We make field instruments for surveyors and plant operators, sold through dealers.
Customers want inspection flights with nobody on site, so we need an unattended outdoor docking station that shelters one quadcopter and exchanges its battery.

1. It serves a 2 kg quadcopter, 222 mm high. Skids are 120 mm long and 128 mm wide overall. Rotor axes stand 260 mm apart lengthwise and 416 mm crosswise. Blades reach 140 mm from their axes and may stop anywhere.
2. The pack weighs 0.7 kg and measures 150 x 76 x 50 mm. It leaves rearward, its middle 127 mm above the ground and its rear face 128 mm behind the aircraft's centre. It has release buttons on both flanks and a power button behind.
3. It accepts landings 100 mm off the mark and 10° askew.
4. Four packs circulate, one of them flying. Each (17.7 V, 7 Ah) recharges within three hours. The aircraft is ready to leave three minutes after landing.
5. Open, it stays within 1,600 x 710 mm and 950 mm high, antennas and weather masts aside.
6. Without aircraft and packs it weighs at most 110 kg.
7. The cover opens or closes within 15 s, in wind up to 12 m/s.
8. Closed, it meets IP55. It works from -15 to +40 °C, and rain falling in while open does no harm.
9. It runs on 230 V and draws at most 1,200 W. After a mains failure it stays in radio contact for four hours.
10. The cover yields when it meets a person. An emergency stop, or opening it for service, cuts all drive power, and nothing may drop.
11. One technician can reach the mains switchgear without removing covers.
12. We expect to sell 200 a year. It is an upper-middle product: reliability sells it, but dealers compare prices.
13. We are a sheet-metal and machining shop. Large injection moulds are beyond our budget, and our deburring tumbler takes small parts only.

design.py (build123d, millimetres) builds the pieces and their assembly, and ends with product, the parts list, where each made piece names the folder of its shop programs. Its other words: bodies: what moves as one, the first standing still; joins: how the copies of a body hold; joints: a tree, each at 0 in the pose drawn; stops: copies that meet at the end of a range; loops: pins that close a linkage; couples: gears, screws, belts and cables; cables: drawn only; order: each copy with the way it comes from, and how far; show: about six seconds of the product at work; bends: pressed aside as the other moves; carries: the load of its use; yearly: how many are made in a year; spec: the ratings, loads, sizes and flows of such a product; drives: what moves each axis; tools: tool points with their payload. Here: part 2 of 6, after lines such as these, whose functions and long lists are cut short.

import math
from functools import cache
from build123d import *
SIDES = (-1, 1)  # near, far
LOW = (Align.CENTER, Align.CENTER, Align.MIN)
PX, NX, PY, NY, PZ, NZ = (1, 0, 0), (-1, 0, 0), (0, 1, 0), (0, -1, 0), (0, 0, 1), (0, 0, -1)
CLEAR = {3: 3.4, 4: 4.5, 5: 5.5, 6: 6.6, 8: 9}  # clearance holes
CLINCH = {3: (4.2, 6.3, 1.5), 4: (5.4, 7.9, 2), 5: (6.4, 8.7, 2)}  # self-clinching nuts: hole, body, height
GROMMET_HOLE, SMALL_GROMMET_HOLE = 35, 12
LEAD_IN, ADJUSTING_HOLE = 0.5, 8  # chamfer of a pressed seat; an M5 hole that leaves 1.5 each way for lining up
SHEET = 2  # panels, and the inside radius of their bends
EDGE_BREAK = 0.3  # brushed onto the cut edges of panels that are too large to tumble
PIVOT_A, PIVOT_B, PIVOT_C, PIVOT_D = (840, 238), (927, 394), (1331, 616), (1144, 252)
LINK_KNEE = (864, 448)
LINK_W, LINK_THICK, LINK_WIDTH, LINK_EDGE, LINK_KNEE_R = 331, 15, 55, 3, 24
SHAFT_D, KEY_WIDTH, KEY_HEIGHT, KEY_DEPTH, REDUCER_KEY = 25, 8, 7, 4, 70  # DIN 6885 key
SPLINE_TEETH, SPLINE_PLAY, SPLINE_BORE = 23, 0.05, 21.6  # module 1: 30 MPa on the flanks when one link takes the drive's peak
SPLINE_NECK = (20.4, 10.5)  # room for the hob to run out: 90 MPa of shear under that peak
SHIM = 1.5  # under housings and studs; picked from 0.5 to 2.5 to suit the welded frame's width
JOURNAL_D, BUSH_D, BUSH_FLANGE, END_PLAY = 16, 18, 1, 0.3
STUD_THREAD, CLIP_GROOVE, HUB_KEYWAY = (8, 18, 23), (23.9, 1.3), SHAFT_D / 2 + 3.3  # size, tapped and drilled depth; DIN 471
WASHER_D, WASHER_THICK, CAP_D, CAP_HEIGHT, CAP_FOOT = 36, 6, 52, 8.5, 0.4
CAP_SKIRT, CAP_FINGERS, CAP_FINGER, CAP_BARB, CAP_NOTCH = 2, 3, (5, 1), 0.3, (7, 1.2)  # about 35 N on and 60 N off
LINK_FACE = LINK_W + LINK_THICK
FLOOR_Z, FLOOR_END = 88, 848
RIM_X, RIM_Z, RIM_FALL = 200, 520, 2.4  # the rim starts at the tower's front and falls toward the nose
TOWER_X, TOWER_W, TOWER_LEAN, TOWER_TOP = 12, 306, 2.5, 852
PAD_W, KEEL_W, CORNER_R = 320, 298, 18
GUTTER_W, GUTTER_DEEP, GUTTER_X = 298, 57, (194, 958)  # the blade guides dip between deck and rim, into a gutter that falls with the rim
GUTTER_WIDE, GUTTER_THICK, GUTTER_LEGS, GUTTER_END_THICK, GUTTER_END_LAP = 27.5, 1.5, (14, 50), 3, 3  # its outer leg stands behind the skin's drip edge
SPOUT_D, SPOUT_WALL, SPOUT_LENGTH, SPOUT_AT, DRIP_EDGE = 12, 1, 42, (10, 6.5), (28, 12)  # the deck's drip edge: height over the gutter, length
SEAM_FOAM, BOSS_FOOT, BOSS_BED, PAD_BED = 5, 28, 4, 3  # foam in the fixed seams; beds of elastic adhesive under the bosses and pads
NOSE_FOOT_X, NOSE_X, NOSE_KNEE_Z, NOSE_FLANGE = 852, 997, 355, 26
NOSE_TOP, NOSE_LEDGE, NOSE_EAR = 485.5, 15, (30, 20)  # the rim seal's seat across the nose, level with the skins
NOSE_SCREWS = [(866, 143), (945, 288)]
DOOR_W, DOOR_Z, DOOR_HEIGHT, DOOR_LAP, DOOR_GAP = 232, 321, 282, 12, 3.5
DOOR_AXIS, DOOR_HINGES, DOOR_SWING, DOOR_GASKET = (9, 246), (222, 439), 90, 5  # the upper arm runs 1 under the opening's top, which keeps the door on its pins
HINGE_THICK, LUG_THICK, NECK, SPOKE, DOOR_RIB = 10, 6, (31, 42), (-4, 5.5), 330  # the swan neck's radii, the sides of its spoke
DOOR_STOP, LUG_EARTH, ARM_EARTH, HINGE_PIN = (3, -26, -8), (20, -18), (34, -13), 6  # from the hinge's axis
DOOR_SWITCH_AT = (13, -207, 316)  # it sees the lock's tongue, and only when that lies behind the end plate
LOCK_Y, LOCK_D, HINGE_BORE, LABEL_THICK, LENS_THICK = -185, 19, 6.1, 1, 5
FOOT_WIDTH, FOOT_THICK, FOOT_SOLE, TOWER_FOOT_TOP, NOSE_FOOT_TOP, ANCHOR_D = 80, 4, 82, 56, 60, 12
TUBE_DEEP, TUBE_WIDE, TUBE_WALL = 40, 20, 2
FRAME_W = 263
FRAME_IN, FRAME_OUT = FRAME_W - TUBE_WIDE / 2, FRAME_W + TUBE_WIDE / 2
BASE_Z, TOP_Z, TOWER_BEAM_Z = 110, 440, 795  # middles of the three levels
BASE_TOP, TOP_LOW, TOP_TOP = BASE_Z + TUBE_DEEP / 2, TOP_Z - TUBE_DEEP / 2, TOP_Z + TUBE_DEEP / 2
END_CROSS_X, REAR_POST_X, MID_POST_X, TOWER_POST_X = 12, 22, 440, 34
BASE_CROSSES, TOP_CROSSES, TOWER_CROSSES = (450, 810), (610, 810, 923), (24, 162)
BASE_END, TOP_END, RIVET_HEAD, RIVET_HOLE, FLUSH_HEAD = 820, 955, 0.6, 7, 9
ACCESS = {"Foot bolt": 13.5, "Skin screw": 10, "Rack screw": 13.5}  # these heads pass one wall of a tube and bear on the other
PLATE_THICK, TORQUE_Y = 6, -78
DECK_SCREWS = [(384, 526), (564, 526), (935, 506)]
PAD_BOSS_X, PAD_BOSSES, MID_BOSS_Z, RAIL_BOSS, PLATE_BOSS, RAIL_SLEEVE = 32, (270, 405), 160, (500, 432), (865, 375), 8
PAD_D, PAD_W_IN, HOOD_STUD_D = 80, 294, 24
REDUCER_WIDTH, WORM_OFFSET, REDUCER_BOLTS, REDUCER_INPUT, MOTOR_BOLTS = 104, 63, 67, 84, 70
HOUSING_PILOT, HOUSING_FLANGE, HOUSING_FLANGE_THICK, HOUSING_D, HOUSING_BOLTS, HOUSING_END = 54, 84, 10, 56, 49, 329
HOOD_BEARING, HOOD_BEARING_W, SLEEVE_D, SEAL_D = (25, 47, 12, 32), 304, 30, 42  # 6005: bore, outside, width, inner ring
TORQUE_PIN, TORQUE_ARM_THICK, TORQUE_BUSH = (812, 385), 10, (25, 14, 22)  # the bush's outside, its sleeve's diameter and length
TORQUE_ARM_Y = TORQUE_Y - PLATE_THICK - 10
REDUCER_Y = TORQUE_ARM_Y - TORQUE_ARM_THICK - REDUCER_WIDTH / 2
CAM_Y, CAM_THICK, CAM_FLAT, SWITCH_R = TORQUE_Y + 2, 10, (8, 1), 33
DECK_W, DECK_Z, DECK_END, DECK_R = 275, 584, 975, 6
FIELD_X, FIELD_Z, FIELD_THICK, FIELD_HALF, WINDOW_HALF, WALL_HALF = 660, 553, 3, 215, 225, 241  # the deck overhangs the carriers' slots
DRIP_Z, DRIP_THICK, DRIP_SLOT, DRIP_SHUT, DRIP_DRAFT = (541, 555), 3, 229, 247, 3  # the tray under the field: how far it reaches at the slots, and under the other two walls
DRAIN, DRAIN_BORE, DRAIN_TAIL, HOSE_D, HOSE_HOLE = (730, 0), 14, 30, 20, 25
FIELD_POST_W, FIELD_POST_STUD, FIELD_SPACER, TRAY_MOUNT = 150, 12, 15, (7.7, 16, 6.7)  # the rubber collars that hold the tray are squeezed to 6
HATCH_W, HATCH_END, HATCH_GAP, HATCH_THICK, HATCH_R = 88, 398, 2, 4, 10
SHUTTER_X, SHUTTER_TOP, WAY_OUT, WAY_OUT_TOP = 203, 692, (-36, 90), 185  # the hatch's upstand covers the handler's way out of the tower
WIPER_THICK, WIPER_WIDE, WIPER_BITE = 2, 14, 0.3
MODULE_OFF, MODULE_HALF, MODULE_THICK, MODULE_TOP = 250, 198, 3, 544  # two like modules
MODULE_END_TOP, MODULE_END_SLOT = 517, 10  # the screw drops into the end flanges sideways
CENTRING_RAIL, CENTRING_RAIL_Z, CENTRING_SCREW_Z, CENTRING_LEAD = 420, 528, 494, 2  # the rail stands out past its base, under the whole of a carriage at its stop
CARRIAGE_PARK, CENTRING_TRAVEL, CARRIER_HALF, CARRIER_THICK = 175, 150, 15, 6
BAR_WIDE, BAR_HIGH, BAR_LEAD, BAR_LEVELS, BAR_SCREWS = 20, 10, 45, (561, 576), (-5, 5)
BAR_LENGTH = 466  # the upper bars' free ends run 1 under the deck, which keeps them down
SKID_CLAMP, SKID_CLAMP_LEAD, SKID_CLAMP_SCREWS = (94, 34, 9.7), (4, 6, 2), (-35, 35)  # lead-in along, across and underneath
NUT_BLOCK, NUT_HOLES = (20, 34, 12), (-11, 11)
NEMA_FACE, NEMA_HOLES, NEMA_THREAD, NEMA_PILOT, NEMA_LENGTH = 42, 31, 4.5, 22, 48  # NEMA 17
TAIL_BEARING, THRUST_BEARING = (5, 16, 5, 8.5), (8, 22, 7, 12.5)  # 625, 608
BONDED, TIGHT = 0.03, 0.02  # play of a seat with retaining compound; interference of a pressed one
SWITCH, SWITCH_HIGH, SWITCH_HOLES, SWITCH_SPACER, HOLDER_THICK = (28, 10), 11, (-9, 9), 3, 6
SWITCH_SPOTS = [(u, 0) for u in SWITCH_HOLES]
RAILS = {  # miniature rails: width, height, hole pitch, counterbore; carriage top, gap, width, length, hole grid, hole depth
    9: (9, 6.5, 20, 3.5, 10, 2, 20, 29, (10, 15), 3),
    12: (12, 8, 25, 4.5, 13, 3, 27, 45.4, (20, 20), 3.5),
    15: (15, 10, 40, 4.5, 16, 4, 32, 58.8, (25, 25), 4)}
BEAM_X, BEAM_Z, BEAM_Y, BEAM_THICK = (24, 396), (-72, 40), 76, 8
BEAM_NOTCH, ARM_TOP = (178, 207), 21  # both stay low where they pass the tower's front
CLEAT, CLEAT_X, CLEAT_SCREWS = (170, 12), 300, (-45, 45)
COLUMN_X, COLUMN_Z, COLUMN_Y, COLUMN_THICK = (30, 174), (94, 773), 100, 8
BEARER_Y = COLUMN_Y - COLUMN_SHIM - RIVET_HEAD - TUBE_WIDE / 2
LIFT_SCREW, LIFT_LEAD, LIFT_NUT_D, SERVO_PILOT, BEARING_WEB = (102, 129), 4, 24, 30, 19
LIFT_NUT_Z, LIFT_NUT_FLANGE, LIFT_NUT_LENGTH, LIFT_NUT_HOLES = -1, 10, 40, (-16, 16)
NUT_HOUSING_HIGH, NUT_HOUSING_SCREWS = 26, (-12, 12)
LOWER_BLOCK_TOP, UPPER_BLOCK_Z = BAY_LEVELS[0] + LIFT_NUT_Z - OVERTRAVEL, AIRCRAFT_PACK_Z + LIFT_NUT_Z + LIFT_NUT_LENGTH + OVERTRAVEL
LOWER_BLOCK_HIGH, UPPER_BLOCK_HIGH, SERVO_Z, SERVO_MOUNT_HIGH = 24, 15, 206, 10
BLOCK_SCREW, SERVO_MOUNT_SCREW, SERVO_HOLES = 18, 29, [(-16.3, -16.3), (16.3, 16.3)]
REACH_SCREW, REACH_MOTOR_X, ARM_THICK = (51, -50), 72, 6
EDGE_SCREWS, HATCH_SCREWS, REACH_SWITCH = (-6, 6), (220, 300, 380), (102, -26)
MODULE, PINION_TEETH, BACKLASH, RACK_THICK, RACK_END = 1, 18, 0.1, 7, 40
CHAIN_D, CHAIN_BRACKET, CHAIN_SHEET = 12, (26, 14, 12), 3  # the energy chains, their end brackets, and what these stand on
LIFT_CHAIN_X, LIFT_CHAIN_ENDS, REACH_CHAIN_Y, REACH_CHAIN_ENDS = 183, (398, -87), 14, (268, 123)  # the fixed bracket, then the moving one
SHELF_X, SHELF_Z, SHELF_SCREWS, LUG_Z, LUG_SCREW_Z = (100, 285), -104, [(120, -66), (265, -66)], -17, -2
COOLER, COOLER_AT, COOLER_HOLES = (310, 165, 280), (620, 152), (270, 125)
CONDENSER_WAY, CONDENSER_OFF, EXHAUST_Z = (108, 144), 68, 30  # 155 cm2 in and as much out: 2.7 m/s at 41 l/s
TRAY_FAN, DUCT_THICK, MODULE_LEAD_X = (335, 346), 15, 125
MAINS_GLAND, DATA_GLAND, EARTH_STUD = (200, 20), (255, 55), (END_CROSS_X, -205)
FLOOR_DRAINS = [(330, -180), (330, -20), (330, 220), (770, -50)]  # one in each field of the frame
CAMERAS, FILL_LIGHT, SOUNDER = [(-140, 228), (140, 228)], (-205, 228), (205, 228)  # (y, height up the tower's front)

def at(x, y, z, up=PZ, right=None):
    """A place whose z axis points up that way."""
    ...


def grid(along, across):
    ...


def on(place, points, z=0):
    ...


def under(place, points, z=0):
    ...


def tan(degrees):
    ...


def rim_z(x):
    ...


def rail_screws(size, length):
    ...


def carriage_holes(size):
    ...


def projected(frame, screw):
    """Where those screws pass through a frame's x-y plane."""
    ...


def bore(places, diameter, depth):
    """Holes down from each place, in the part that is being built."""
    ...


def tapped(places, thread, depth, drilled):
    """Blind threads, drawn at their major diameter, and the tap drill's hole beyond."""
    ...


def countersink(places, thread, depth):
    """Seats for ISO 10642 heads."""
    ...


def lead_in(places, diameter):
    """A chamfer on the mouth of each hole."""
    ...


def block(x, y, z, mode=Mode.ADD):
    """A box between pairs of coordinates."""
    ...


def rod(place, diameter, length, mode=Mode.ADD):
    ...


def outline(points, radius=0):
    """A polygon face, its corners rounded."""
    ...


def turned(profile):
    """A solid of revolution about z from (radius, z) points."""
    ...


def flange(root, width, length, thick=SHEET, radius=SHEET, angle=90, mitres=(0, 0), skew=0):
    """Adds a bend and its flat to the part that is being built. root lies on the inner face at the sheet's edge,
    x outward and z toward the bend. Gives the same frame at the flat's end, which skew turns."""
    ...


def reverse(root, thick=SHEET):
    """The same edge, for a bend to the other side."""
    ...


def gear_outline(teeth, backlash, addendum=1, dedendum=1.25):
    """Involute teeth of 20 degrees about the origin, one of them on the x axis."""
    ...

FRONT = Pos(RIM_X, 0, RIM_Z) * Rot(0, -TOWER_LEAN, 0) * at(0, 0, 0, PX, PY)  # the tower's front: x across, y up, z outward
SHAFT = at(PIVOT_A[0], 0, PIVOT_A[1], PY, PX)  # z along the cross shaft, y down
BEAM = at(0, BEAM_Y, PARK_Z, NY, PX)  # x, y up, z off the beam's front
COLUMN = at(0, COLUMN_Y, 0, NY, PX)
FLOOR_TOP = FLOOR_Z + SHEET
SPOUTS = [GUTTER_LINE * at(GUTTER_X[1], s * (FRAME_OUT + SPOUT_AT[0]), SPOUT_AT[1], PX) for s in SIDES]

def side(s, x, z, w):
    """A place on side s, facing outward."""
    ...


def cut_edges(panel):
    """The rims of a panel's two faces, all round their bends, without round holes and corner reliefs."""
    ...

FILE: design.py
def make_hinge_arm():
    """A swan neck about the origin, which carries the door clear of the opening's edge and runs on as its rib."""
    face_x = -DOOR_AXIS[0] - DOOR_GAP
    with BuildPart() as arm:
        with BuildSketch():
            Circle(NECK[1])
            Circle(NECK[0], mode=Mode.SUBTRACT)
            add(outline([(face_x, -8), (face_x, -50), (50, -50), (50, SPOKE[1]), (8, SPOKE[1]), (8, -8)]), mode=Mode.INTERSECT)
            add(outline([(face_x, -DOOR_RIB), (face_x + 5, -DOOR_RIB), (face_x + 14, -70), (face_x + 14, -35), (face_x, -35)]))
            add(outline([(0, SPOKE[0]), (35, SPOKE[0]), (35, SPOKE[1]), (0, SPOKE[1])]))
            Circle(SPOKE[1])
        extrude(amount=HINGE_THICK)
        bore([at(0, 0, HINGE_THICK)], HINGE_BORE, HINGE_THICK)
        bore([at(*ARM_EARTH, HINGE_THICK)], 4, HINGE_THICK)
    return arm.part


def make_hinge_lug():
    """Welded to the rear post, with its pin pressed in. The upper one carries the door's earth strap."""
    post_y, end = FRAME_IN - DOOR_AXIS[1], REAR_POST_X + TUBE_DEEP / 2 - 3 - DOOR_AXIS[0]
    with BuildPart() as lug:
        with BuildSketch() as sketch:
            add(outline([(SPOKE[0], DOOR_STOP[1]), (end, DOOR_STOP[1]), (end, post_y), (-6, post_y), (-6, -6), (SPOKE[0], -7)]))
            fillet(sketch.vertices().group_by(Axis.X)[-1].sort_by(Axis.Y)[0], 4)
        extrude(amount=-LUG_THICK)
        for spot, diameter in (((0, 0), HINGE_PIN - TIGHT), (LUG_EARTH, 4)):
            bore([Pos(*spot, 0)], diameter, LUG_THICK)
    return lug.part


def make_switch_lug():
    """Welded to the near rear post; x runs from it along the door's switch."""
    with BuildPart() as lug:
        block((-FRAME_IN - DOOR_SWITCH_AT[1], SWITCH[0] / 2 + 1), (-6, 6), (-LUG_THICK, 0))
        fillet(lug.edges().filter_by(Axis.Z).group_by(Axis.X)[-1], 3)
        bore([Pos(u, 0, 0) for u in SWITCH_HOLES], 3, LUG_THICK)
    return lug.part


def make_door_stop():
    """Stands on the lug's edge, and meets the spoke of the open door's arm."""
    with BuildPart() as stop:
        block((-HINGE_THICK, LUG_THICK), DOOR_STOP[1:], (-DOOR_STOP[0], 0))
    return stop.part


def make_nose(broken=True):
    run, rise = NOSE_X - NOSE_FOOT_X, NOSE_KNEE_Z - FLOOR_Z
    turn, radius = math.degrees(math.atan2(run, rise)), 6
    setback, mitre = (radius + SHEET) * tan(turn / 2), NOSE_FLANGE * tan(turn / 2)
    slope, upright = math.hypot(run, rise) - setback, NOSE_TOP - NOSE_KNEE_Z - setback - 2 * SHEET
    width = 2 * (KEEL_W - 2 * SHEET)
    foot = at(NOSE_FOOT_X, 0, FLOOR_Z, (-rise, 0, run), (run, 0, rise)) * Pos(0, 0, SHEET)
    with BuildPart() as nose:
        add(foot * Solid.make_box(slope, width, SHEET, Plane((0, -width / 2, -SHEET))))
        top = flange(foot * Pos(slope, 0, 0), width, upright, SHEET, radius, turn)
        ledge = flange(top, width, NOSE_LEDGE, angle=90 - RIM_FALL)
        with BuildSketch(Plane(ledge)) as ears:  # they carry the rim seal from the skins' ends to the ledge
            with Locations(*((NOSE_EAR[0] / 2, s * (GUTTER_W - 0.5 - NOSE_EAR[1] / 2)) for s in SIDES)):
                Rectangle(*NOSE_EAR)
            fillet(ears.vertices().group_by(Axis.X)[-1], 3)
        extrude(amount=-SHEET)
        for s in SIDES:
            flange(foot * Pos(slope / 2 - 1, s * width / 2, 0) * Rot(0, 0, 90 * s), slope - 2, NOSE_FLANGE - 2 * SHEET, mitres=(mitre, 0)[::s])
            flange(top * Pos(-upright / 2, s * width / 2, 0) * Rot(0, 0, 90 * s), upright - 4, NOSE_FLANGE - 2 * SHEET, mitres=(0, mitre)[::s])
        bore(SCREWS["Nose screw"][3], CLEAR[5], SHEET)
        outlets = [(spout * Pos(0, 0, NOSE_X - GUTTER_X[1] - 1)).position for spout in SPOUTS]
        bore([at(NOSE_X, p.Y, p.Z, PX) for p in outlets], SPOUT_D + 2, SHEET)
        if broken:
            chamfer(cut_edges(nose.part), EDGE_BREAK)
    return nose.part


def make_tower_front(broken=True):
    """x across, y up from the rim, z outward; its folded edges are the collar round the tower."""
    width, height = 2 * (TOWER_W + 1 - SHEET), TOWER_TOP - RIM_Z - 2 * SHEET
    with BuildPart() as wall:
        block((-width / 2, width / 2), (1.5, height), (-SHEET, 0))
        flange(at(0, height, -SHEET, NZ, PY), width - 2, 20)
        for s in SIDES:
            flange(at(s * width / 2, (height + 7) / 2, -SHEET, NZ, (s, 0, 0)), height - 9, 20)
        with BuildSketch():  # the handler's way out
            add(outline([(WAY_OUT[0], -20), (WAY_OUT[1], -20), (WAY_OUT[1], WAY_OUT_TOP), (WAY_OUT[0], WAY_OUT_TOP)], 4))
            with Locations(*CAMERAS, FILL_LIGHT, SOUNDER):
                Circle(10.25)
        extrude(amount=-SHEET, mode=Mode.SUBTRACT)
        bore(projected(FRONT, "Front screw"), CLEAR[5], SHEET)
        if broken:
            chamfer(cut_edges(wall.part), EDGE_BREAK)
    return wall.part


def make_front_gasket():
    """On the back of the tower's front; the skins' returns and the cap's edge press into it."""
    half, top = TOWER_W + 1 - SHEET, TOWER_TOP - RIM_Z - 2 * SHEET
    with BuildPart() as gasket:
        with BuildSketch():
            add(outline([(-half, 8), (half, 8), (half, top), (-half, top)]))
            add(outline([(20 - half, -20), (half - 20, -20), (half - 20, top - 12), (20 - half, top - 12)], 6), mode=Mode.SUBTRACT)
        extrude(amount=-SEAM_FOAM)
    return gasket.part


def make_deck_seal():
    """On the tower's front. It seals the deck's edge, and its gable leads the wall's rain past the shutter."""
    level, leg, eaves = DECK_Z - RIM_Z - 1, HATCH_W + HATCH_GAP + 1, WAY_OUT_TOP + 3
    half = [(leg, eaves), (leg, level - 6), (DECK_W, level - 6), (DECK_W, level + 6), (leg + 10, level + 6), (leg + 10, eaves + 9)]
    with BuildPart() as seal:
        extrude(outline([(0, eaves + 10), *half, (0, eaves + 20), *((-u, v) for u, v in half[::-1])]), SEAM_FOAM, PZ)
    return seal.part


def make_nose_seal():
    """On the deck's end wall; the nose's ledge presses into it."""
    with BuildPart() as seal:
        Box(2 * DECK_W, 8, SEAM_FOAM, align=LOW)
    return seal.part


def hatch_outline(margin, start):
    with BuildSketch() as sketch:
        add(outline([(start, -HATCH_W - margin), (HATCH_END + margin, -HATCH_W - margin), (HATCH_END + margin, HATCH_W + margin), (start, HATCH_W + margin)]))
        fillet(sketch.vertices().group_by(Axis.X)[-1], HATCH_R + margin)
    return sketch.sketch


DECK_END_FOOT = NOSE_TOP - 4


def make_deck(broken=True):
    """Its walls end in drip edges over the gutters. The two corners are closed by ears and welded; the seams are not drawn."""
    low, start, flat_w, flat_end = DECK_Z - SHEET, RIM_X + 1, DECK_W - DECK_R - SHEET, DECK_END - DECK_R - SHEET
    middle, length, wall_top = (start + flat_end - 1) / 2, flat_end - 1 - start, low - DECK_R
    with BuildPart() as deck:
        with BuildSketch(Plane.XY.offset(low)):
            add(outline([(start, -flat_w), (flat_end, -flat_w), (flat_end, flat_w), (start, flat_w)]))
            with Locations((FIELD_X, 0)):
                RectangleRounded(2 * WINDOW_HALF, 2 * WINDOW_HALF, 6, mode=Mode.SUBTRACT)
            add(hatch_outline(HATCH_GAP, start - 20), mode=Mode.SUBTRACT)
        extrude(amount=SHEET)
        for s in SIDES:
            wall = flange(at(middle, s * flat_w, low, NZ, (0, s, 0)), length, wall_top - rim_z(middle) + GUTTER_DEEP - DRIP_EDGE[0], radius=DECK_R, skew=-s * RIM_FALL)
            flange(reverse(wall), length / math.cos(math.radians(RIM_FALL)), DRIP_EDGE[1], angle=45)
            block((flat_end - 1, DECK_END), (s * (DECK_W - SHEET), s * DECK_W), (DECK_END_FOOT, wall_top - SHEET))
        flange(at(flat_end, 0, low, NZ, PX), 2 * flat_w - 2, wall_top - DECK_END_FOOT, radius=DECK_R)
        block((DECK_END - SHEET, DECK_END), (SHEET + 0.5 - DECK_W, DECK_W - SHEET - 0.5), (DECK_END_FOOT, wall_top - SHEET))
        bore(SCREWS["Deck screw"][3], CLEAR[5], SHEET)
        if broken:
            under_ears = lambda edge: edge.center().X > flat_end - 2 and edge.center().Z < DECK_END_FOOT - 1  # these ends lie in the gutters, and are drawn square
            chamfer([edge for edge in cut_edges(deck.part) if not under_ears(edge)], EDGE_BREAK)
    return deck.part


def make_field_wall():
    """One of four round the sunk field, stitch welded under the deck."""
    with BuildPart() as wall:
        block((-WALL_HALF, WALL_HALF + SHEET), (DRIP_Z[1] + 1, DECK_Z - SHEET), (0, SHEET))
    return wall.part


def make_field_plate():
    """Rain runs off all four edges into the drip tray."""
    with BuildPart() as field:
        with BuildSketch():
            RectangleRounded(2 * FIELD_HALF, 2 * FIELD_HALF, 10)
        extrude(amount=-FIELD_THICK)
        countersink([Pos(-FIELD_X, 0, -FIELD_Z) * p for p in SCREWS["Field screw"][3]], 4, FIELD_THICK)
    return field.part


@cache
def drip_body(inset, spare=0):
    """spare: how far it runs on past the rim."""
    wide, off = DRIP_SLOT + DRIP_SHUT + 2 * (spare * tan(DRIP_DRAFT) - inset), (DRIP_SHUT - DRIP_SLOT) / 2
    with BuildPart() as body:
        with BuildSketch(Plane.XY.offset(DRIP_Z[1] + spare)):
            with Locations((FIELD_X - off, off)):
                RectangleRounded(wide, wide, 12 - inset + spare * tan(DRIP_DRAFT))
        extrude(amount=DRIP_Z[0] + inset - DRIP_Z[1] - spare, taper=DRIP_DRAFT)
        fillet(body.faces().sort_by(Axis.Z)[0].edges(), 6 - inset)
    return body.part


def make_drip_tray():
    """One seamless pan under the whole field and over all the bays. It is held between rubber bushes on the field's posts, and drains by a hose through the floor."""
    with BuildPart() as tray:
        add(drip_body(0))
        add(drip_body(DRIP_THICK, 4), mode=Mode.SUBTRACT)
        bore([Pos(*DRAIN, DRIP_Z[1])], DRAIN_BORE, 20)
        bore([p * Pos(0, 0, DRIP_Z[1] - TOP_TOP) for p in FIELD_POSTS], SMALL_GROMMET_HOLE, 20)
    return tray.part


def make_hatch():
    """Rides on the handler's beam. Parked, it closes the deck, and its upstand the tower's front."""
    bend = 2 * HATCH_THICK
    with BuildPart() as hatch:
        with BuildSketch(Plane.XY.offset(DECK_Z)):
            add(hatch_outline(0, SHUTTER_X + bend))
        extrude(amount=-HATCH_THICK)
        flange(at(SHUTTER_X + bend, 0, DECK_Z, PZ, NX), 2 * HATCH_W, SHUTTER_TOP - DECK_Z - HATCH_THICK, HATCH_THICK, HATCH_THICK)
        countersink(SCREWS["Hatch screw"][3], 4, HATCH_THICK)
    return hatch.part


def make_hatch_wiper():
    """Under the deck; its lip presses on the hatch's edge."""
    with BuildPart() as wiper:
        with BuildSketch():
            add(hatch_outline(WIPER_WIDE, SHUTTER_X))
            add(hatch_outline(-WIPER_BITE, SHUTTER_X - 10), mode=Mode.SUBTRACT)
        extrude(amount=-WIPER_THICK)
    return wiper.part


CONDENSER_WAYS = [(COOLER_AT[0] + s * CONDENSER_OFF, COOLER_AT[1]) for s in SIDES]  # air in, air out


def make_floor(broken=True):
    with BuildPart() as floor:
        with BuildSketch(Plane.XY.offset(FLOOR_Z)):
            add(outline([(SHEET, -FRAME_OUT), (FLOOR_END, -FRAME_OUT), (FLOOR_END, FRAME_OUT), (SHEET, FRAME_OUT)], 2))
            with Locations(*CONDENSER_WAYS):
                RectangleRounded(*CONDENSER_WAY, 6, mode=Mode.SUBTRACT)
            with Locations(*RACK_FEET):
                SlotOverall(CLEAR[5] + 3, CLEAR[5], rotation=90, mode=Mode.SUBTRACT)
        extrude(amount=SHEET)
        for name, thread in (("Floor screw", 5), ("Bracket screw", 5), ("Cooler screw", 6)):
            bore(SCREWS[name][3], CLEAR[thread], SHEET)
        bore(SCREWS["Foot bolt"][3], CLEAR[8], 50)
        for spot, diameter in ((MAINS_GLAND, 25.5), (DATA_GLAND, 20.5), (DRAIN, HOSE_HOLE), *((spot, SMALL_GROMMET_HOLE) for spot in (COOLER_AT, *FLOOR_DRAINS))):
            bore([at(*spot, FLOOR_TOP)], diameter, SHEET)
        if broken:
            chamfer(cut_edges(floor.part), EDGE_BREAK)
    return floor.part


def make_exhaust_duct():
    """Welded under the floor. It blows the condenser's air out at the far side, away from the intake."""
    half, back, high = CONDENSER_WAY[0] / 2 - 1, -CONDENSER_WAY[1] / 2, FLOOR_Z - EXHAUST_Z - 2 * SHEET
    mouth = FRAME_OUT - COOLER_AT[1]
    with BuildPart() as duct:
        block((-half, half), (back, mouth), (0, SHEET))
        for s in SIDES:
            flange(at(s * half, (back + 1 + mouth) / 2, SHEET, PZ, (s, 0, 0)), mouth - back - 1, high)
        flange(at(0, back, SHEET, PZ, NY), 2 * half - 2, high)
    return duct.part


TOWER_FEET = [Pos(51, s * 228, 0) * Rot(0, 0, 90 * s) for s in SIDES]
NOSE_FEET = [Pos(764, s * 254, 0) for s in SIDES]


def make_foot(places, top_length):
    """A C on its sole: the web stands at x = 0. It takes the bolts of both sides."""
    inner = FOOT_THICK * 2
    with BuildPart() as foot:
        block((0, FOOT_THICK), (-FOOT_WIDTH / 2, FOOT_WIDTH / 2), (inner, FLOOR_Z - inner))
        flange(at(FOOT_THICK, 0, inner, PX, NZ), FOOT_WIDTH, FOOT_SOLE - inner, FOOT_THICK, FOOT_THICK)
        flange(at(FOOT_THICK, 0, FLOOR_Z - inner, PX, PZ), FOOT_WIDTH, top_length - inner, FOOT_THICK, FOOT_THICK)
        fillet(foot.edges().filter_by(Axis.Z).group_by(Axis.X)[-1], 8)
        bore([at(52, 0, FOOT_THICK)], ANCHOR_D, FOOT_THICK)  # M10 anchor
        bore([q for p in places for bolt in SCREWS["Foot bolt"][3] if (q := p.inverse() * bolt).position.length < 160], CLEAR[8], 60)
    return foot.part


# ======== Frame

def in_tube(spot, length):
    p = spot.position
    return 0 < p.X < length and abs(p.Y) < TUBE_WIDE / 2 + 0.1 and abs(p.Z) < TUBE_DEEP / 2 + 0.1


def make_tube(length, places, screws):
    """40 x 20 x 2 along x from the origin, its deep side along z.
    screws: (name, diameter, depth) for those of the product's screws that meet its first copy. It has a seat wherever a copy carries a flush nut."""
    place, spots = places[0], [copy.inverse() * nut for copy in places for nut in PLACES["Flush nut"]]
    with BuildPart() as tube:
        with BuildSketch(Plane.YZ):
            RectangleRounded(TUBE_WIDE, TUBE_DEEP, 3)
            RectangleRounded(TUBE_WIDE - 2 * TUBE_WALL, TUBE_DEEP - 2 * TUBE_WALL, 1, mode=Mode.SUBTRACT)
        extrude(amount=length)
        for spot in (spot for spot in spots if in_tube(spot, length)):
            with Locations(spot):
                CounterSinkHole(RIVET_HOLE / 2, FLUSH_HEAD / 2, 2 * TUBE_WALL, counter_sink_angle=90)
        for name, diameter, depth in screws:
            for screw in SCREWS[name][3]:
                p = (place.inverse() * screw).position
                if 0 < p.X < length and abs(p.Y) < TUBE_WIDE / 2 + 11 and abs(p.Z) < TUBE_DEEP / 2 + 5:
                    bore([place.inverse() * screw], diameter, depth)
                    if name in ACCESS:
                        rod(place.inverse() * screw, ACCESS[name], TUBE_DEEP, Mode.SUBTRACT)
    return tube.part


def across(x, z, half=FRAME_IN):
    return at(x, -half, z, PZ, PY)


def upright(x, z):
    return [at(x, s * FRAME_W, z, (s, 0, 0), PZ) for s in SIDES]


def lengthwise(x, z):
    return [at(x, s * FRAME_W, z, PZ, PX) for s in SIDES]


BEARER_END = BASE_CROSSES[0] - TUBE_WIDE / 2
TOWER_HIGH = TOWER_BEAM_Z + TUBE_DEEP / 2 - TOP_TOP
TUBES = {  # length, places, screws that meet it
    "End cross": (2 * FRAME_OUT, [across(END_CROSS_X, BASE_Z, FRAME_OUT)], []),
    "Base rail": (BASE_END - REAR_POST_X, lengthwise(REAR_POST_X, BASE_Z), [("Foot bolt", CLEAR[8], TUBE_WALL)]),
    "Base cross": (2 * FRAME_IN, [across(x, BASE_Z) for x in BASE_CROSSES[::-1]], [("Foot bolt", CLEAR[8], TUBE_WALL)]),
    "Base bearer": (BEARER_END - REAR_POST_X, [Pos(REAR_POST_X, BEARER_Y, BASE_Z)], [("Column screw", RIVET_HOLE, 14)]),
    **{f"{name} rear post": (TOP_TOP - BASE_TOP, [place], [("Skin screw", CLEAR[5], TUBE_WALL)])
       for name, place in zip(("Near", "Far"), upright(REAR_POST_X, BASE_TOP))},
    "Mid post": (TOP_LOW - BASE_TOP, upright(MID_POST_X, BASE_TOP), [("Skin screw", CLEAR[5], TUBE_WALL)]),
    "Top rail": (TOP_END - REAR_POST_X - TUBE_DEEP / 2, lengthwise(REAR_POST_X + TUBE_DEEP / 2, TOP_Z), [("Skin rail screw", RAIL_SLEEVE, TUBE_WIDE)]),
    "Top cross": (2 * FRAME_IN, [across(x, TOP_Z) for x in TOP_CROSSES[:2]], [("Rack screw", ADJUSTING_HOLE, TUBE_WALL)]),
    "Nose cross": (2 * FRAME_IN, [across(TOP_CROSSES[2], TOP_Z)], []),
    "Deck post": (80, [p for x, _ in DECK_SCREWS for p in upright(x, TOP_TOP)], []),
    "Tower post": (TOWER_HIGH, [at(TOWER_POST_X, s * FRAME_W, TOP_TOP, NX, PZ) for s in SIDES], []),
    "Tower rear cross": (2 * FRAME_IN, [across(TOWER_CROSSES[0], TOWER_BEAM_Z)], []),
    "Tower front cross": (2 * FRAME_IN, [across(TOWER_CROSSES[1], TOWER_BEAM_Z)], []),
    "Top bearer": (TOWER_CROSSES[1] - TOWER_CROSSES[0] + TUBE_WIDE, [Pos(TOWER_CROSSES[0] - TUBE_WIDE / 2, BEARER_Y, TOWER_BEAM_Z - TUBE_DEEP)], [("Column screw", RIVET_HOLE, 14)]),
}


def make_frame_tube(name):
    return make_tube(*TUBES[name])


def make_front_post(place):
    """Leans with the tower's front; its foot is sawn to that angle."""
    with BuildPart() as post:
        add(Pos(-10, 0, 0) * make_tube(TOWER_HIGH + 10, [place * Pos(-10, 0, 0)], [("Skin screw", CLEAR[5], TUBE_WALL)]))
        split(bisect_by=Plane((0, 0, 0), z_dir=(1, 0, -tan(TOWER_LEAN))))
    return post.part


def make_pivot_plate():
    """In x and z as it stands, y its thickness. The two are welded in on a mandrel through their bores."""
    with BuildPart() as plate:
        with BuildSketch(Plane.XZ):
            add(outline([(797, BASE_TOP), (858, BASE_TOP), (873, 136), (TOP_END, 284), (TOP_END, TOP_LOW), (797, TOP_LOW), (797, 300), (790, 280), (790, 196), (797, 176)]))
        extrude(amount=PLATE_THICK / 2, both=True)
        with BuildSketch(Plane.XZ):
            add(outline([(822, 296), (905, 296), (905, 350), (822, 350)], 10))
        extrude(amount=PLATE_THICK, both=True, mode=Mode.SUBTRACT)
        for spots, diameter in (([PIVOT_A], HOUSING_PILOT + 0.4), ([PIVOT_B], JOURNAL_D), (NOSE_SCREWS, 5), ([PLATE_BOSS], CLEAR[5]),
                                ([(PIVOT_A[0] + u, PIVOT_A[1] + v) for u, v in grid(HOUSING_BOLTS, HOUSING_BOLTS)], CLEAR[6])):
            bore([side(1, x, z, PLATE_THICK / 2) for x, z in spots], diameter, PLATE_THICK)
    return plate.part


def make_torque_plate():
    x = BASE_CROSSES[1]
    with BuildPart() as plate:
        with BuildSketch(Plane.XZ.offset(-TORQUE_Y)):
            add(outline([(x - 22, BASE_TOP), (x + 22, BASE_TOP), (896, 205), (896, 280), (x + 22, TOP_LOW), (x - 22, TOP_LOW)]))
        extrude(amount=PLATE_THICK)
        bore([SHAFT * Pos(0, 0, TORQUE_Y)], 44, PLATE_THICK)
        bore(SCREWS["Torque screw"][3], CLEAR[8], PLATE_THICK)
        bore(SCREWS["Hood sensor screw"][3], 3, SWITCH_HIGH + PLATE_THICK)
    return plate.part


def make_gutter():
    """x along it, y outward from the frame. The far one is the near one turned round."""
    t, length = GUTTER_THICK, GUTTER_X[1] - GUTTER_X[0]
    with BuildPart() as gutter:
        block((-length / 2, length / 2), (2 * t, GUTTER_WIDE - 2 * t), (0, t))
        for y, outward, high in zip((2 * t, GUTTER_WIDE - 2 * t), (NY, PY), GUTTER_LEGS):
            flange(at(0, y, t, PZ, outward), length, high - 2 * t, t, t)
    return gutter.part


def make_gutter_end():
    """Dams a gutter. Its hole takes the spout at the low end, and the heating cable at the high end."""
    with BuildPart() as end:
        block((0, GUTTER_WIDE), (-GUTTER_END_LAP, GUTTER_LEGS[0] + 2), (-GUTTER_END_THICK / 2, GUTTER_END_THICK / 2))
        bore([Pos(*SPOUT_AT, GUTTER_END_THICK / 2)], SPOUT_D, GUTTER_END_THICK)
    return end.part


def make_spout():
    return make_ring(SPOUT_D - 2 * SPOUT_WALL, SPOUT_D, SPOUT_LENGTH)


# ======== Hood linkage and its drive

def link_points(*points):
    return [(x - points[0][0], z - points[0][1]) for x, z in points]


def key_seat(length, width=KEY_WIDTH):
    with BuildSketch() as seat:
        SlotOverall(length, width, rotation=90)
    return seat.sketch


def spline_hole():
    return gear_outline(SPLINE_TEETH, 0, 1.15, (SPLINE_TEETH - SPLINE_BORE / MODULE) / 2)


def make_long_link():
    """Pivot A at the origin; cranked to pass round pivot B."""
    a, knee, c = link_points(PIVOT_A, LINK_KNEE, PIVOT_C)
    with BuildPart() as link:
        with BuildSketch():
            with BuildLine():
                FilletPolyline(a, knee, c, radius=LINK_KNEE_R + LINK_WIDTH / 2 - 12)
                offset(amount=LINK_WIDTH / 2)
            make_face()
        extrude(amount=LINK_THICK)
        fillet(link.edges().filter_by(Plane.XY), LINK_EDGE)
        extrude(spline_hole(), LINK_THICK, mode=Mode.SUBTRACT)
        bore([at(*c, LINK_THICK)], BUSH_D, LINK_THICK)
        lead_in([at(*c, LINK_THICK), at(*c, 0, NZ)], BUSH_D)
    return link.part


def make_short_link():
    """Pivot B at the origin."""
    length = math.dist(PIVOT_B, PIVOT_D)
    with BuildPart() as link:
        with BuildSketch():
            with Locations((length / 2, 0)):
                SlotCenterToCenter(length, LINK_WIDTH)
        extrude(amount=LINK_THICK)
        fillet(link.edges().filter_by(Plane.XY), LINK_EDGE)
        bore([at(x, 0, LINK_THICK) for x in (0, length)], BUSH_D, LINK_THICK)
        lead_in([p for x in (0, length) for p in (at(x, 0, LINK_THICK), at(x, 0, 0, NZ))], BUSH_D)
    return link.part


SHAFT_HALF, CLIP_THICK = LINK_FACE - 0.5, 1.2


def make_cross_shaft():
    """Both ends are splined in line, so that the long links stand alike."""
    with BuildPart() as shaft:
        Cylinder(SHAFT_D / 2, 2 * SHAFT_HALF)
        chamfer(shaft.edges().filter_by(GeomType.CIRCLE), 0.8)
        for s in SIDES:
            end = at(0, 0, s * SHAFT_HALF, (0, 0, s), PX)
            with BuildSketch(Plane.XY.offset(s * HOOD_BEARING_W)):
                Circle(SHAFT_D)
                Circle(CLIP_GROOVE[0] / 2, mode=Mode.SUBTRACT)
            extrude(amount=-s * CLIP_GROOVE[1], mode=Mode.SUBTRACT)
            with BuildSketch(Plane(end).offset(-LINK_THICK)):
                Circle(SHAFT_D)
                Circle(SPLINE_NECK[0] / 2, mode=Mode.SUBTRACT)
            extrude(amount=-SPLINE_NECK[1], mode=Mode.SUBTRACT)
            with BuildSketch(Plane(end)):
                Circle(SHAFT_D)
                add(gear_outline(SPLINE_TEETH, SPLINE_PLAY, 1.1), mode=Mode.SUBTRACT)
            extrude(amount=-LINK_THICK, mode=Mode.SUBTRACT)
            tapped([end], *STUD_THREAD)
        with BuildSketch(Plane.YZ.offset(SHAFT_D / 2 - KEY_DEPTH)):
            with Locations((0, REDUCER_Y)):
                add(key_seat(REDUCER_KEY, KEY_WIDTH - TIGHT))
        extrude(amount=KEY_DEPTH, mode=Mode.SUBTRACT)
        with Locations((SHAFT_D / 2, 0, CAM_Y + CAM_THICK / 2)):  # for the cam's set screw
            Box(2 * CAM_FLAT[1], SHAFT_D, CAM_FLAT[0], mode=Mode.SUBTRACT)
    return shaft.part


def make_torque_arm():
    """The reducer rides on the cross shaft, and this arm keeps it from turning through a rubber bush: the shaft has two bearings only."""
    (x, z), (u, v), half = PIVOT_A, TORQUE_PIN, REDUCER_BOLTS / 2 + 13
    with BuildPart() as arm:
        with BuildSketch(Plane.XZ.offset(-TORQUE_ARM_Y)):
            add(outline([(x - half, z - half), (x + half, z - half), (x + half, z + half), (u + 20, v + 22), (u - 22, v + 22), (x - half, z + half)], 12))
        extrude(amount=TORQUE_ARM_THICK)
        bore([SHAFT * Pos(0, 0, TORQUE_ARM_Y)], 44, TORQUE_ARM_THICK)
        bore(SCREWS["Reducer screw"][3], CLEAR[8], TORQUE_ARM_THICK)
        bore([side(1, *TORQUE_PIN, TORQUE_ARM_Y)], TORQUE_BUSH[0] - TIGHT, TORQUE_ARM_THICK)
    return arm.part


def make_housing_shim():
    with BuildPart() as shim:
        add(make_ring(HOUSING_PILOT + 0.4, HOUSING_FLANGE, SHIM))
        bore(on(Location(), grid(HOUSING_BOLTS, HOUSING_BOLTS), SHIM), CLEAR[6], SHIM)
    return shim.part

def make_bearing_housing():
    """z from its shim; bearing and lip seal are pressed in from its two ends."""
    seat, end = HOOD_BEARING_W - FRAME_OUT - SHIM, HOUSING_END - FRAME_OUT - SHIM
    r, pilot, nose = (HOOD_BEARING[1] - TIGHT) / 2, HOUSING_PILOT / 2, HOUSING_D / 2
    with BuildPart() as housing:
        add(turned([(r + 0.5, -5), (pilot - 0.5, -5), (pilot, -4.5), (pilot, 0), (HOUSING_FLANGE / 2, 0), (HOUSING_FLANGE / 2, HOUSING_FLANGE_THICK),
                    (nose, HOUSING_FLANGE_THICK), (nose, end - 1), (nose - 1, end), (SEAL_D / 2 + 0.5, end), (SEAL_D / 2, end - 0.5), (SEAL_D / 2, seat + HOOD_BEARING[2]), (r, seat + HOOD_BEARING[2]), (r, seat - 0.5), (r + 0.5, seat - 2)]))
        bore(on(Location(), grid(HOUSING_BOLTS, HOUSING_BOLTS), HOUSING_FLANGE_THICK), 6, HOUSING_FLANGE_THICK)
    return housing.part


def make_seal_sleeve():
    """Carries the lip seal, and clamps the bearing against its circlip."""
    length, r = LINK_W - HOOD_BEARING_W - HOOD_BEARING[2], SLEEVE_D / 2
    with BuildPart() as sleeve:
        add(turned([(SHAFT_D / 2 + 0.05, 0), (r - 0.5, 0), (r, 1), (r, length), (SHAFT_D / 2 + 0.05, length)]))
    return sleeve.part


def journal(start):
    """The end of a pivot stud from its thrust shoulder on, as (radius, z)."""
    r, end = JOURNAL_D / 2 - 0.04, start + BUSH_FLANGE + LINK_THICK + 2 * END_PLAY
    return [(r, start), (r, end - 0.6), (r - 0.6, end), (0, end)]


def make_body_stud():
    shoulder, r = LINK_W - BUSH_FLANGE - END_PLAY - FRAME_OUT - SHIM, JOURNAL_D / 2 - 0.03
    profile = [(0, -5), (r - 0.5, -5), (r, -4.5), (r, 0), (16, 0), (16, shoulder), *journal(shoulder)]
    with BuildPart() as stud:
        add(turned(profile))
        for end in (at(0, 0, profile[-1][1]), at(0, 0, -5, NZ)):
            tapped([end], *STUD_THREAD)
    return stud.part


def make_hood_stud():
    """Pressed into its pad from inside the hood."""
    shoulder, r = LINK_W - BUSH_FLANGE - END_PLAY - PAD_W_IN, HOOD_STUD_D / 2 + 0.025
    profile = [(0, -3), (14, -3), (15, -2), (15, 0), (r, 0), (r, 15), (r - 0.2, 16), (r - 0.2, shoulder), *journal(shoulder)]
    with BuildPart() as stud:
        add(turned(profile))
        tapped([at(0, 0, profile[-1][1])], *STUD_THREAD)
    return stud.part


def make_pivot_washer():
    """The cap's barbs ride over its rim on a 30 degree lead, and seat on a 45 degree face."""
    r = WASHER_D / 2
    with BuildPart() as washer:
        add(turned([(0, 0), (r - 2, 0), (r, 2), (r, WASHER_THICK - 1.4), (r - 0.8, WASHER_THICK), (0, WASHER_THICK)]))
        countersink([at(0, 0, WASHER_THICK)], 8, WASHER_THICK)
    return washer.part


def make_pivot_cap():
    """Three spring fingers inside the skirt snap behind the washer's rim; a notch takes a blade to lift it."""
    r, ring, barb = CAP_D / 2, WASHER_D / 2 + 0.1, WASHER_D / 2 - CAP_BARB
    wide, thick = CAP_FINGER
    finger = turned([(ring, CAP_FOOT), (barb, 1.2), (barb, 1.65), (ring, 2.05), (ring - 0.05, WASHER_THICK), (ring + thick, WASHER_THICK), (ring + thick - 0.1, CAP_FOOT)])
    with BuildPart(mode=Mode.PRIVATE) as fingers:
        with BuildSketch(Plane.XY.offset(WASHER_THICK)):
            with PolarLocations(ring, CAP_FINGERS):
                Rectangle(6, wide)
        extrude(amount=-WASHER_THICK, taper=1)
        add(finger, mode=Mode.INTERSECT)
    with BuildPart() as cap:
        add(turned([(0, CAP_HEIGHT), (r - 0.15, CAP_HEIGHT), (r, CAP_FOOT), (r - CAP_SKIRT + 0.1, CAP_FOOT), (r - CAP_SKIRT, WASHER_THICK), (0, WASHER_THICK)]))
        fillet(cap.faces().sort_by(Axis.Z)[-1].edges(), 1.5)
        add(fingers.part)
        with Locations((0, r, CAP_FOOT)):
            Box(CAP_NOTCH[0], 4 * CAP_SKIRT, 2 * CAP_NOTCH[1], mode=Mode.SUBTRACT)
    return cap.part


def make_switch_cam():
    with BuildPart() as cam:
        with BuildSketch():
            Circle(20)
            add(outline([(0, -7), (25, -7), (25, 7), (0, 7)], 3))
        extrude(amount=CAM_THICK)
        bore([at(0, 0, CAM_THICK)], SHAFT_D + 0.2, CAM_THICK)
        bore([at(25, 0, CAM_THICK / 2, PX)], 5, 20)
    return cam.part


# ======== Centring: two like modules, drawn with x along the rail, y up and z inward from the base

CARRIER_Z = RAILS[12][4]
NUT_Z = CARRIER_Z + CARRIER_THICK
SCREW_OFF = NUT_Z + NUT_BLOCK[2] / 2
MODULE_ENDS = [at(s * MODULE_HALF, CENTRING_SCREW_Z, SCREW_OFF, (-s, 0, 0), PZ) for s in SIDES]  # inside each end flange, facing the middle
MODULE_SWITCH = Pos(CARRIAGE_PARK - 10, CENTRING_SCREW_Z, 0)
MODULE_FEET = [at(s * FIELD_POST_W, TOP_TOP + MODULE_THICK, MODULE_OFF - FRAME_W, PY) for s in SIDES]


def make_module_base():
    """Its end flanges are slotted: the left and right hand screw comes with both nuts on it, and is never passed through them."""
    t, flat, low = MODULE_THICK, MODULE_HALF - MODULE_THICK, TOP_TOP + 2 * MODULE_THICK
    with BuildPart() as base:
        block((-flat, flat), (low, MODULE_TOP), (-t, 0))
        for s in SIDES:
            flange(at(s * flat, (low + 2 + MODULE_END_TOP) / 2, 0, PZ, (s, 0, 0)), MODULE_END_TOP - low - 2, 43, t, t)
            flange(at(s * FIELD_POST_W, low, -t, NZ, NY), 40, 14, t, t)
        bore(on(Pos(0, CENTRING_RAIL_Z, 0), rail_screws(12, 2 * MODULE_HALF)), 3, t)
        bore(on(MODULE_SWITCH, SWITCH_SPOTS), 3, t)
        bore([Pos(0, CENTRING_SCREW_Z, 0)], CLINCH[4][0], t)
        bore([Pos(MODULE_LEAD_X, CENTRING_SCREW_Z, 0)], SMALL_GROMMET_HOLE, t)
        bore(MODULE_FEET, ADJUSTING_HOLE, t)
        bore(MODULE_ENDS, NEMA_PILOT + 0.3, t)
        with Locations(*MODULE_ENDS):
            Box(NEMA_FACE, MODULE_END_SLOT, t, align=(Align.MIN, Align.CENTER, Align.MAX), mode=Mode.SUBTRACT)
        bore([p for end in MODULE_ENDS for p in on(end, grid(NEMA_HOLES, NEMA_HOLES))], CLEAR[3], t)
    return base.part


def make_tail_holder():
    with BuildPart() as holder:
        with BuildSketch():
            RectangleRounded(38, 38, 3)
        extrude(amount=HOLDER_THICK)
        bore([at(0, 0, HOLDER_THICK)], TAIL_BEARING[1] + BONDED, HOLDER_THICK)
        lead_in([at(0, 0, HOLDER_THICK)], TAIL_BEARING[1] + BONDED)
        bore(on(Location(), grid(NEMA_HOLES, NEMA_HOLES), HOLDER_THICK), 3, HOLDER_THICK)
    return holder.part


def make_carrier():
    """x outward from its carriage's middle, y up. The same plate, turned over, serves the other bar."""
    tip, top = BAR_LEAD + BAR_WIDE / 2, BAR_LEVELS[1] + BAR_HIGH / 2
    with BuildPart() as carrier:
        with BuildSketch():
            add(outline([(-CARRIER_HALF, CENTRING_SCREW_Z - 19), (CARRIER_HALF, CENTRING_SCREW_Z - 19), (CARRIER_HALF, MODULE_END_TOP - 2), (tip, MODULE_TOP - 4),
                         (tip, top), (-CARRIER_HALF, top)], 3))
        extrude(amount=CARRIER_THICK / 2, both=True)
        face = Pos(0, 0, CARRIER_THICK / 2)
        bore(on(face * Pos(0, CENTRING_RAIL_Z, 0), carriage_holes(12)), CLEAR[3], CARRIER_THICK)
        bore(on(face, [(0, CENTRING_SCREW_Z + v) for v in NUT_HOLES]), 4, CARRIER_THICK)
        bore(on(face, [(BAR_LEAD + u, z) for u in BAR_SCREWS for z in BAR_LEVELS]), CLEAR[4], CARRIER_THICK)
    return carrier.part


BAR_MIDDLE = MODULE_OFF - NUT_Z


def make_centring_bar():
    with BuildPart() as bar:
        with BuildSketch():
            RectangleRounded(BAR_WIDE, BAR_HIGH, 1)
        extrude(amount=BAR_LENGTH)
        tapped(under(Location(), [(u, 0) for u in BAR_SCREWS]), 4, 13, 16)
        bore([at(0, BAR_HIGH / 2, BAR_MIDDLE + u, PY) for u in SKID_CLAMP_SCREWS], 4, BAR_HIGH)  # the upper bars carry the skid clamps here
    return bar.part


def make_skid_clamp():
    """x along its bar, y toward the aircraft. It closes over a skid and between its two legs, so the swap's push runs along the bar and cannot tip the aircraft."""
    (length, width, thick), (along, across, below) = SKID_CLAMP, SKID_CLAMP_LEAD
    back, front = -BAR_WIDE / 2, width - BAR_WIDE / 2
    half = [(length / 2, back), (length / 2, front - across), (length / 2 - along, front)]
    with BuildPart() as clamp:
        extrude(outline(half + [(-x, y) for x, y in half[::-1]]), thick, PZ)
        chamfer(clamp.edges().group_by(Axis.Z)[0].sort_by(Axis.Y)[-1], below)
        bore([Pos(u, 0, thick) for u in SKID_CLAMP_SCREWS], CLEAR[4], thick)
    return clamp.part


# ======== Pack handler

LIFT = Pos(*LIFT_SCREW, 0)
BLOCK_BACK = COLUMN_Y + COLUMN_THICK - LIFT_SCREW[1]  # the column's back, seen from the ball screw
BLOCK_LEVELS = [SERVO_Z + SERVO_MOUNT_HIGH / 2, LOWER_BLOCK_TOP - LOWER_BLOCK_HIGH / 2, UPPER_BLOCK_Z + UPPER_BLOCK_HIGH / 2]
LIFT_SWITCH = COLUMN * Pos(LIFT_SCREW[0], 245, SWITCH_SPACER)


def make_column():
    """x, y up, z off its front; the nut's housing runs in its slot."""
    with BuildPart() as column:
        with BuildSketch():
            add(outline([(COLUMN_X[0], COLUMN_Z[0]), (COLUMN_X[1], COLUMN_Z[0]), (COLUMN_X[1], COLUMN_Z[1]), (COLUMN_X[0], COLUMN_Z[1])], 4))
            with Locations((LIFT_SCREW[0], (LOWER_BLOCK_TOP + UPPER_BLOCK_Z) / 2 + 3)):
                RectangleRounded(50, UPPER_BLOCK_Z - LOWER_BLOCK_TOP - 12, 1, mode=Mode.SUBTRACT)
        extrude(amount=-COLUMN_THICK)
        for name, diameter in (("Lift rail screw", 3), ("Lift switch screw", 3), ("Block screw", CLEAR[5]), ("Column screw", CLEAR[5])):
            bore(projected(COLUMN, name), diameter, COLUMN_THICK)
    return column.part


def make_switch_spacer():
    """Brings the lift's home switch within 2 mm of the beam."""
    with BuildPart() as spacer:
        with BuildSketch():
            RectangleRounded(*SWITCH, 1)
        extrude(amount=-SWITCH_SPACER)
        bore([Pos(u, 0, 0) for u in SWITCH_HOLES], CLEAR[3], SWITCH_SPACER)
    return spacer.part


def lift_block(high, screw=BLOCK_SCREW, front=20):
    """A block on the column's back, round the ball screw's axis."""
    with BuildPart() as part:
        block((-screw - 7, screw + 7), (BLOCK_BACK, front), (0, high))
        fillet(part.edges().filter_by(Axis.Z).group_by(Axis.Y)[-1], 4)
        places = [at(s * screw, BLOCK_BACK, high / 2, NY) for s in SIDES]
        tapped(places, 5, 10, 13)
    return part.part


def make_thrust_block():
    """Two 608 bearings against a web: the screw's fixed end. The spacer between their inner rings is picked to the web as measured, up to 0.02 longer."""
    with BuildPart() as part:
        add(lift_block(LOWER_BLOCK_HIGH))
        bore([at(0, 0, LOWER_BLOCK_HIGH)], BEARING_WEB, LOWER_BLOCK_HIGH)
        bore([at(0, 0, LOWER_BLOCK_HIGH), at(0, 0, 0, NZ)], THRUST_BEARING[1] - TIGHT, THRUST_BEARING[2] + 1)
        lead_in([at(0, 0, LOWER_BLOCK_HIGH), at(0, 0, 0, NZ)], THRUST_BEARING[1])
    return part.part


def make_steady_block():
    with BuildPart() as part:
        add(lift_block(UPPER_BLOCK_HIGH))
        bore([at(0, 0, UPPER_BLOCK_HIGH)], BEARING_WEB, UPPER_BLOCK_HIGH)
        bore([at(0, 0, UPPER_BLOCK_HIGH)], THRUST_BEARING[1] - TIGHT / 2, THRUST_BEARING[2] + 1)
        lead_in([at(0, 0, UPPER_BLOCK_HIGH)], THRUST_BEARING[1])
    return part.part


def make_servo_mount():
    """40 mm servo face: 30 pilot, 46 bolt circle."""
    with BuildPart() as part:
        add(lift_block(SERVO_MOUNT_HIGH, SERVO_MOUNT_SCREW, 23))
        bore([at(0, 0, SERVO_MOUNT_HIGH)], SERVO_PILOT + 0.05, SERVO_MOUNT_HIGH)
        bore(on(Location(), SERVO_HOLES, SERVO_MOUNT_HIGH), 4, SERVO_MOUNT_HIGH)
    return part.part


def make_nut_housing():
    back = BEAM_Y + BEAM_THICK - LIFT_SCREW[1]
    with BuildPart() as part:
        block((-22, 22), (back, 18), (0, NUT_HOUSING_HIGH))
        fillet(part.edges().filter_by(Axis.Z).group_by(Axis.Y)[-1], 8)
        bore([at(0, 0, NUT_HOUSING_HIGH)], LIFT_NUT_D + 0.1, NUT_HOUSING_HIGH)
        for places, thread in ((under(Location(), [(u, 0) for u in LIFT_NUT_HOLES]), 4), ([at(u, back, 16, NY) for u in NUT_HOUSING_SCREWS], 5)):
            tapped(places, thread, 13, 16)
    return part.part


def make_beam():
    """x, y up, z off its front."""
    local = BEAM.inverse()
    with BuildPart() as beam:
        with BuildSketch():
            add(outline([(BEAM_X[0], BEAM_Z[0]), (BEAM_X[1], BEAM_Z[0]), (BEAM_X[1], BEAM_Z[1]), (BEAM_X[0], BEAM_Z[1])], 3))
            with Locations((280, -38)):
                RectangleRounded(170, 44, 10, mode=Mode.SUBTRACT)
            with Locations((sum(BEAM_NOTCH) / 2, BEAM_Z[1])):
                RectangleRounded(BEAM_NOTCH[1] - BEAM_NOTCH[0], 2 * (BEAM_Z[1] - ARM_TOP), 4, mode=Mode.SUBTRACT)
        extrude(amount=-BEAM_THICK)
        for name, diameter in (("Reach rail screw", 3), ("Reach switch screw", 3), ("Beam screw", CLEAR[3]), ("Nut housing screw", CLEAR[5]), ("Edge screw", CLEAR[3]),
                               ("Cleat screw", CLEAR[5]), ("Shelf screw", 3)):
            bore(projected(BEAM, name), diameter, BEAM_THICK)
        places = [local * p * Pos(0, 0, -HATCH_THICK) for p in SCREWS["Hatch screw"][3]]
        tapped(places, 4, 10, 13)
    return beam.part


def make_hatch_cleat():
    """Widens the hatch's seat on the beam, so that a hand leaning on its free edge pulls the three screws with 650 N each."""
    length, square = CLEAT
    with BuildPart() as cleat:
        Box(length, square, square)
        bore([Pos(u, 0, square / 2) for u in CLEAT_SCREWS], 5, square)
    return cleat.part


def make_chain_shelf():
    """In the beam's frame. The reach chain's lower run lies on it, and the lift chain hangs from its back."""
    t, top = CHAIN_SHEET, BEAM_Z[0] + 11
    with BuildPart() as shelf:
        block(SHELF_X, (SHELF_Z + t, top), (0, t))
        flange(at(sum(SHELF_X) / 2, SHELF_Z + t, t, PZ, NY), SHELF_X[1] - SHELF_X[0], BEAM_Y - REACH_CHAIN_Y + 9 - 2 * t, t, t)
        bore(on(Location(), SHELF_SCREWS, t), CLEAR[3], t)
        bore([BEAM.inverse() * p for p in each(CHAIN_BRACKETS[1:3], SWITCH_SPOTS)], 3, t)
    return shelf.part


def make_chain_lug():
    """In the beam's frame; it carries the reach chain's moving end on the arm."""
    t, x, half = CHAIN_SHEET, REACH_CHAIN_ENDS[1], CHAIN_BRACKET[0] / 2 + 2
    with BuildPart() as lug:
        block((x - half, x + half), (LUG_Z + t, LUG_SCREW_Z + 7), (NUT_Z, NUT_Z + t))
        flange(at(x, LUG_Z + t, NUT_Z + t, PZ, NY), 2 * half, BEAM_Y - REACH_CHAIN_Y + 9 - NUT_Z - 2 * t, t, t)
        bore([BEAM.inverse() * p for p in SCREWS["Lug screw"][3]], CLEAR[3], t)
        bore([BEAM.inverse() * p for p in on(CHAIN_BRACKETS[3], SWITCH_SPOTS)], 3, t)
    return lug.part


def reach_bracket(half, reach):
    """A plate on edge on the beam, round the reach screw's axis: x toward the beam."""
    back = BEAM_Y - REACH_SCREW[0]
    with BuildPart() as part:
        block((-reach, back), (-half, half), (0, ARM_THICK))
        fillet(part.edges().filter_by(Axis.Z).group_by(Axis.X)[0], 3)
        places = [at(back, v, ARM_THICK / 2, PX) for v in EDGE_SCREWS]
        tapped(places, 3, 9, 11)
    return part.part


def make_motor_bracket():
    with BuildPart() as part:
        add(reach_bracket(22, 22))
        bore([at(0, 0, ARM_THICK)], NEMA_PILOT + 0.3, ARM_THICK)
        bore(on(Location(), grid(NEMA_HOLES, NEMA_HOLES), ARM_THICK), CLEAR[3], ARM_THICK)
    return part.part


def make_tail_bracket():
    with BuildPart() as part:
        add(reach_bracket(12, 13))
        bore([at(0, 0, ARM_THICK)], TAIL_BEARING[1] + BONDED, ARM_THICK)
        lead_in([at(0, 0, 0, NZ)], TAIL_BEARING[1] + BONDED)
    return part.part
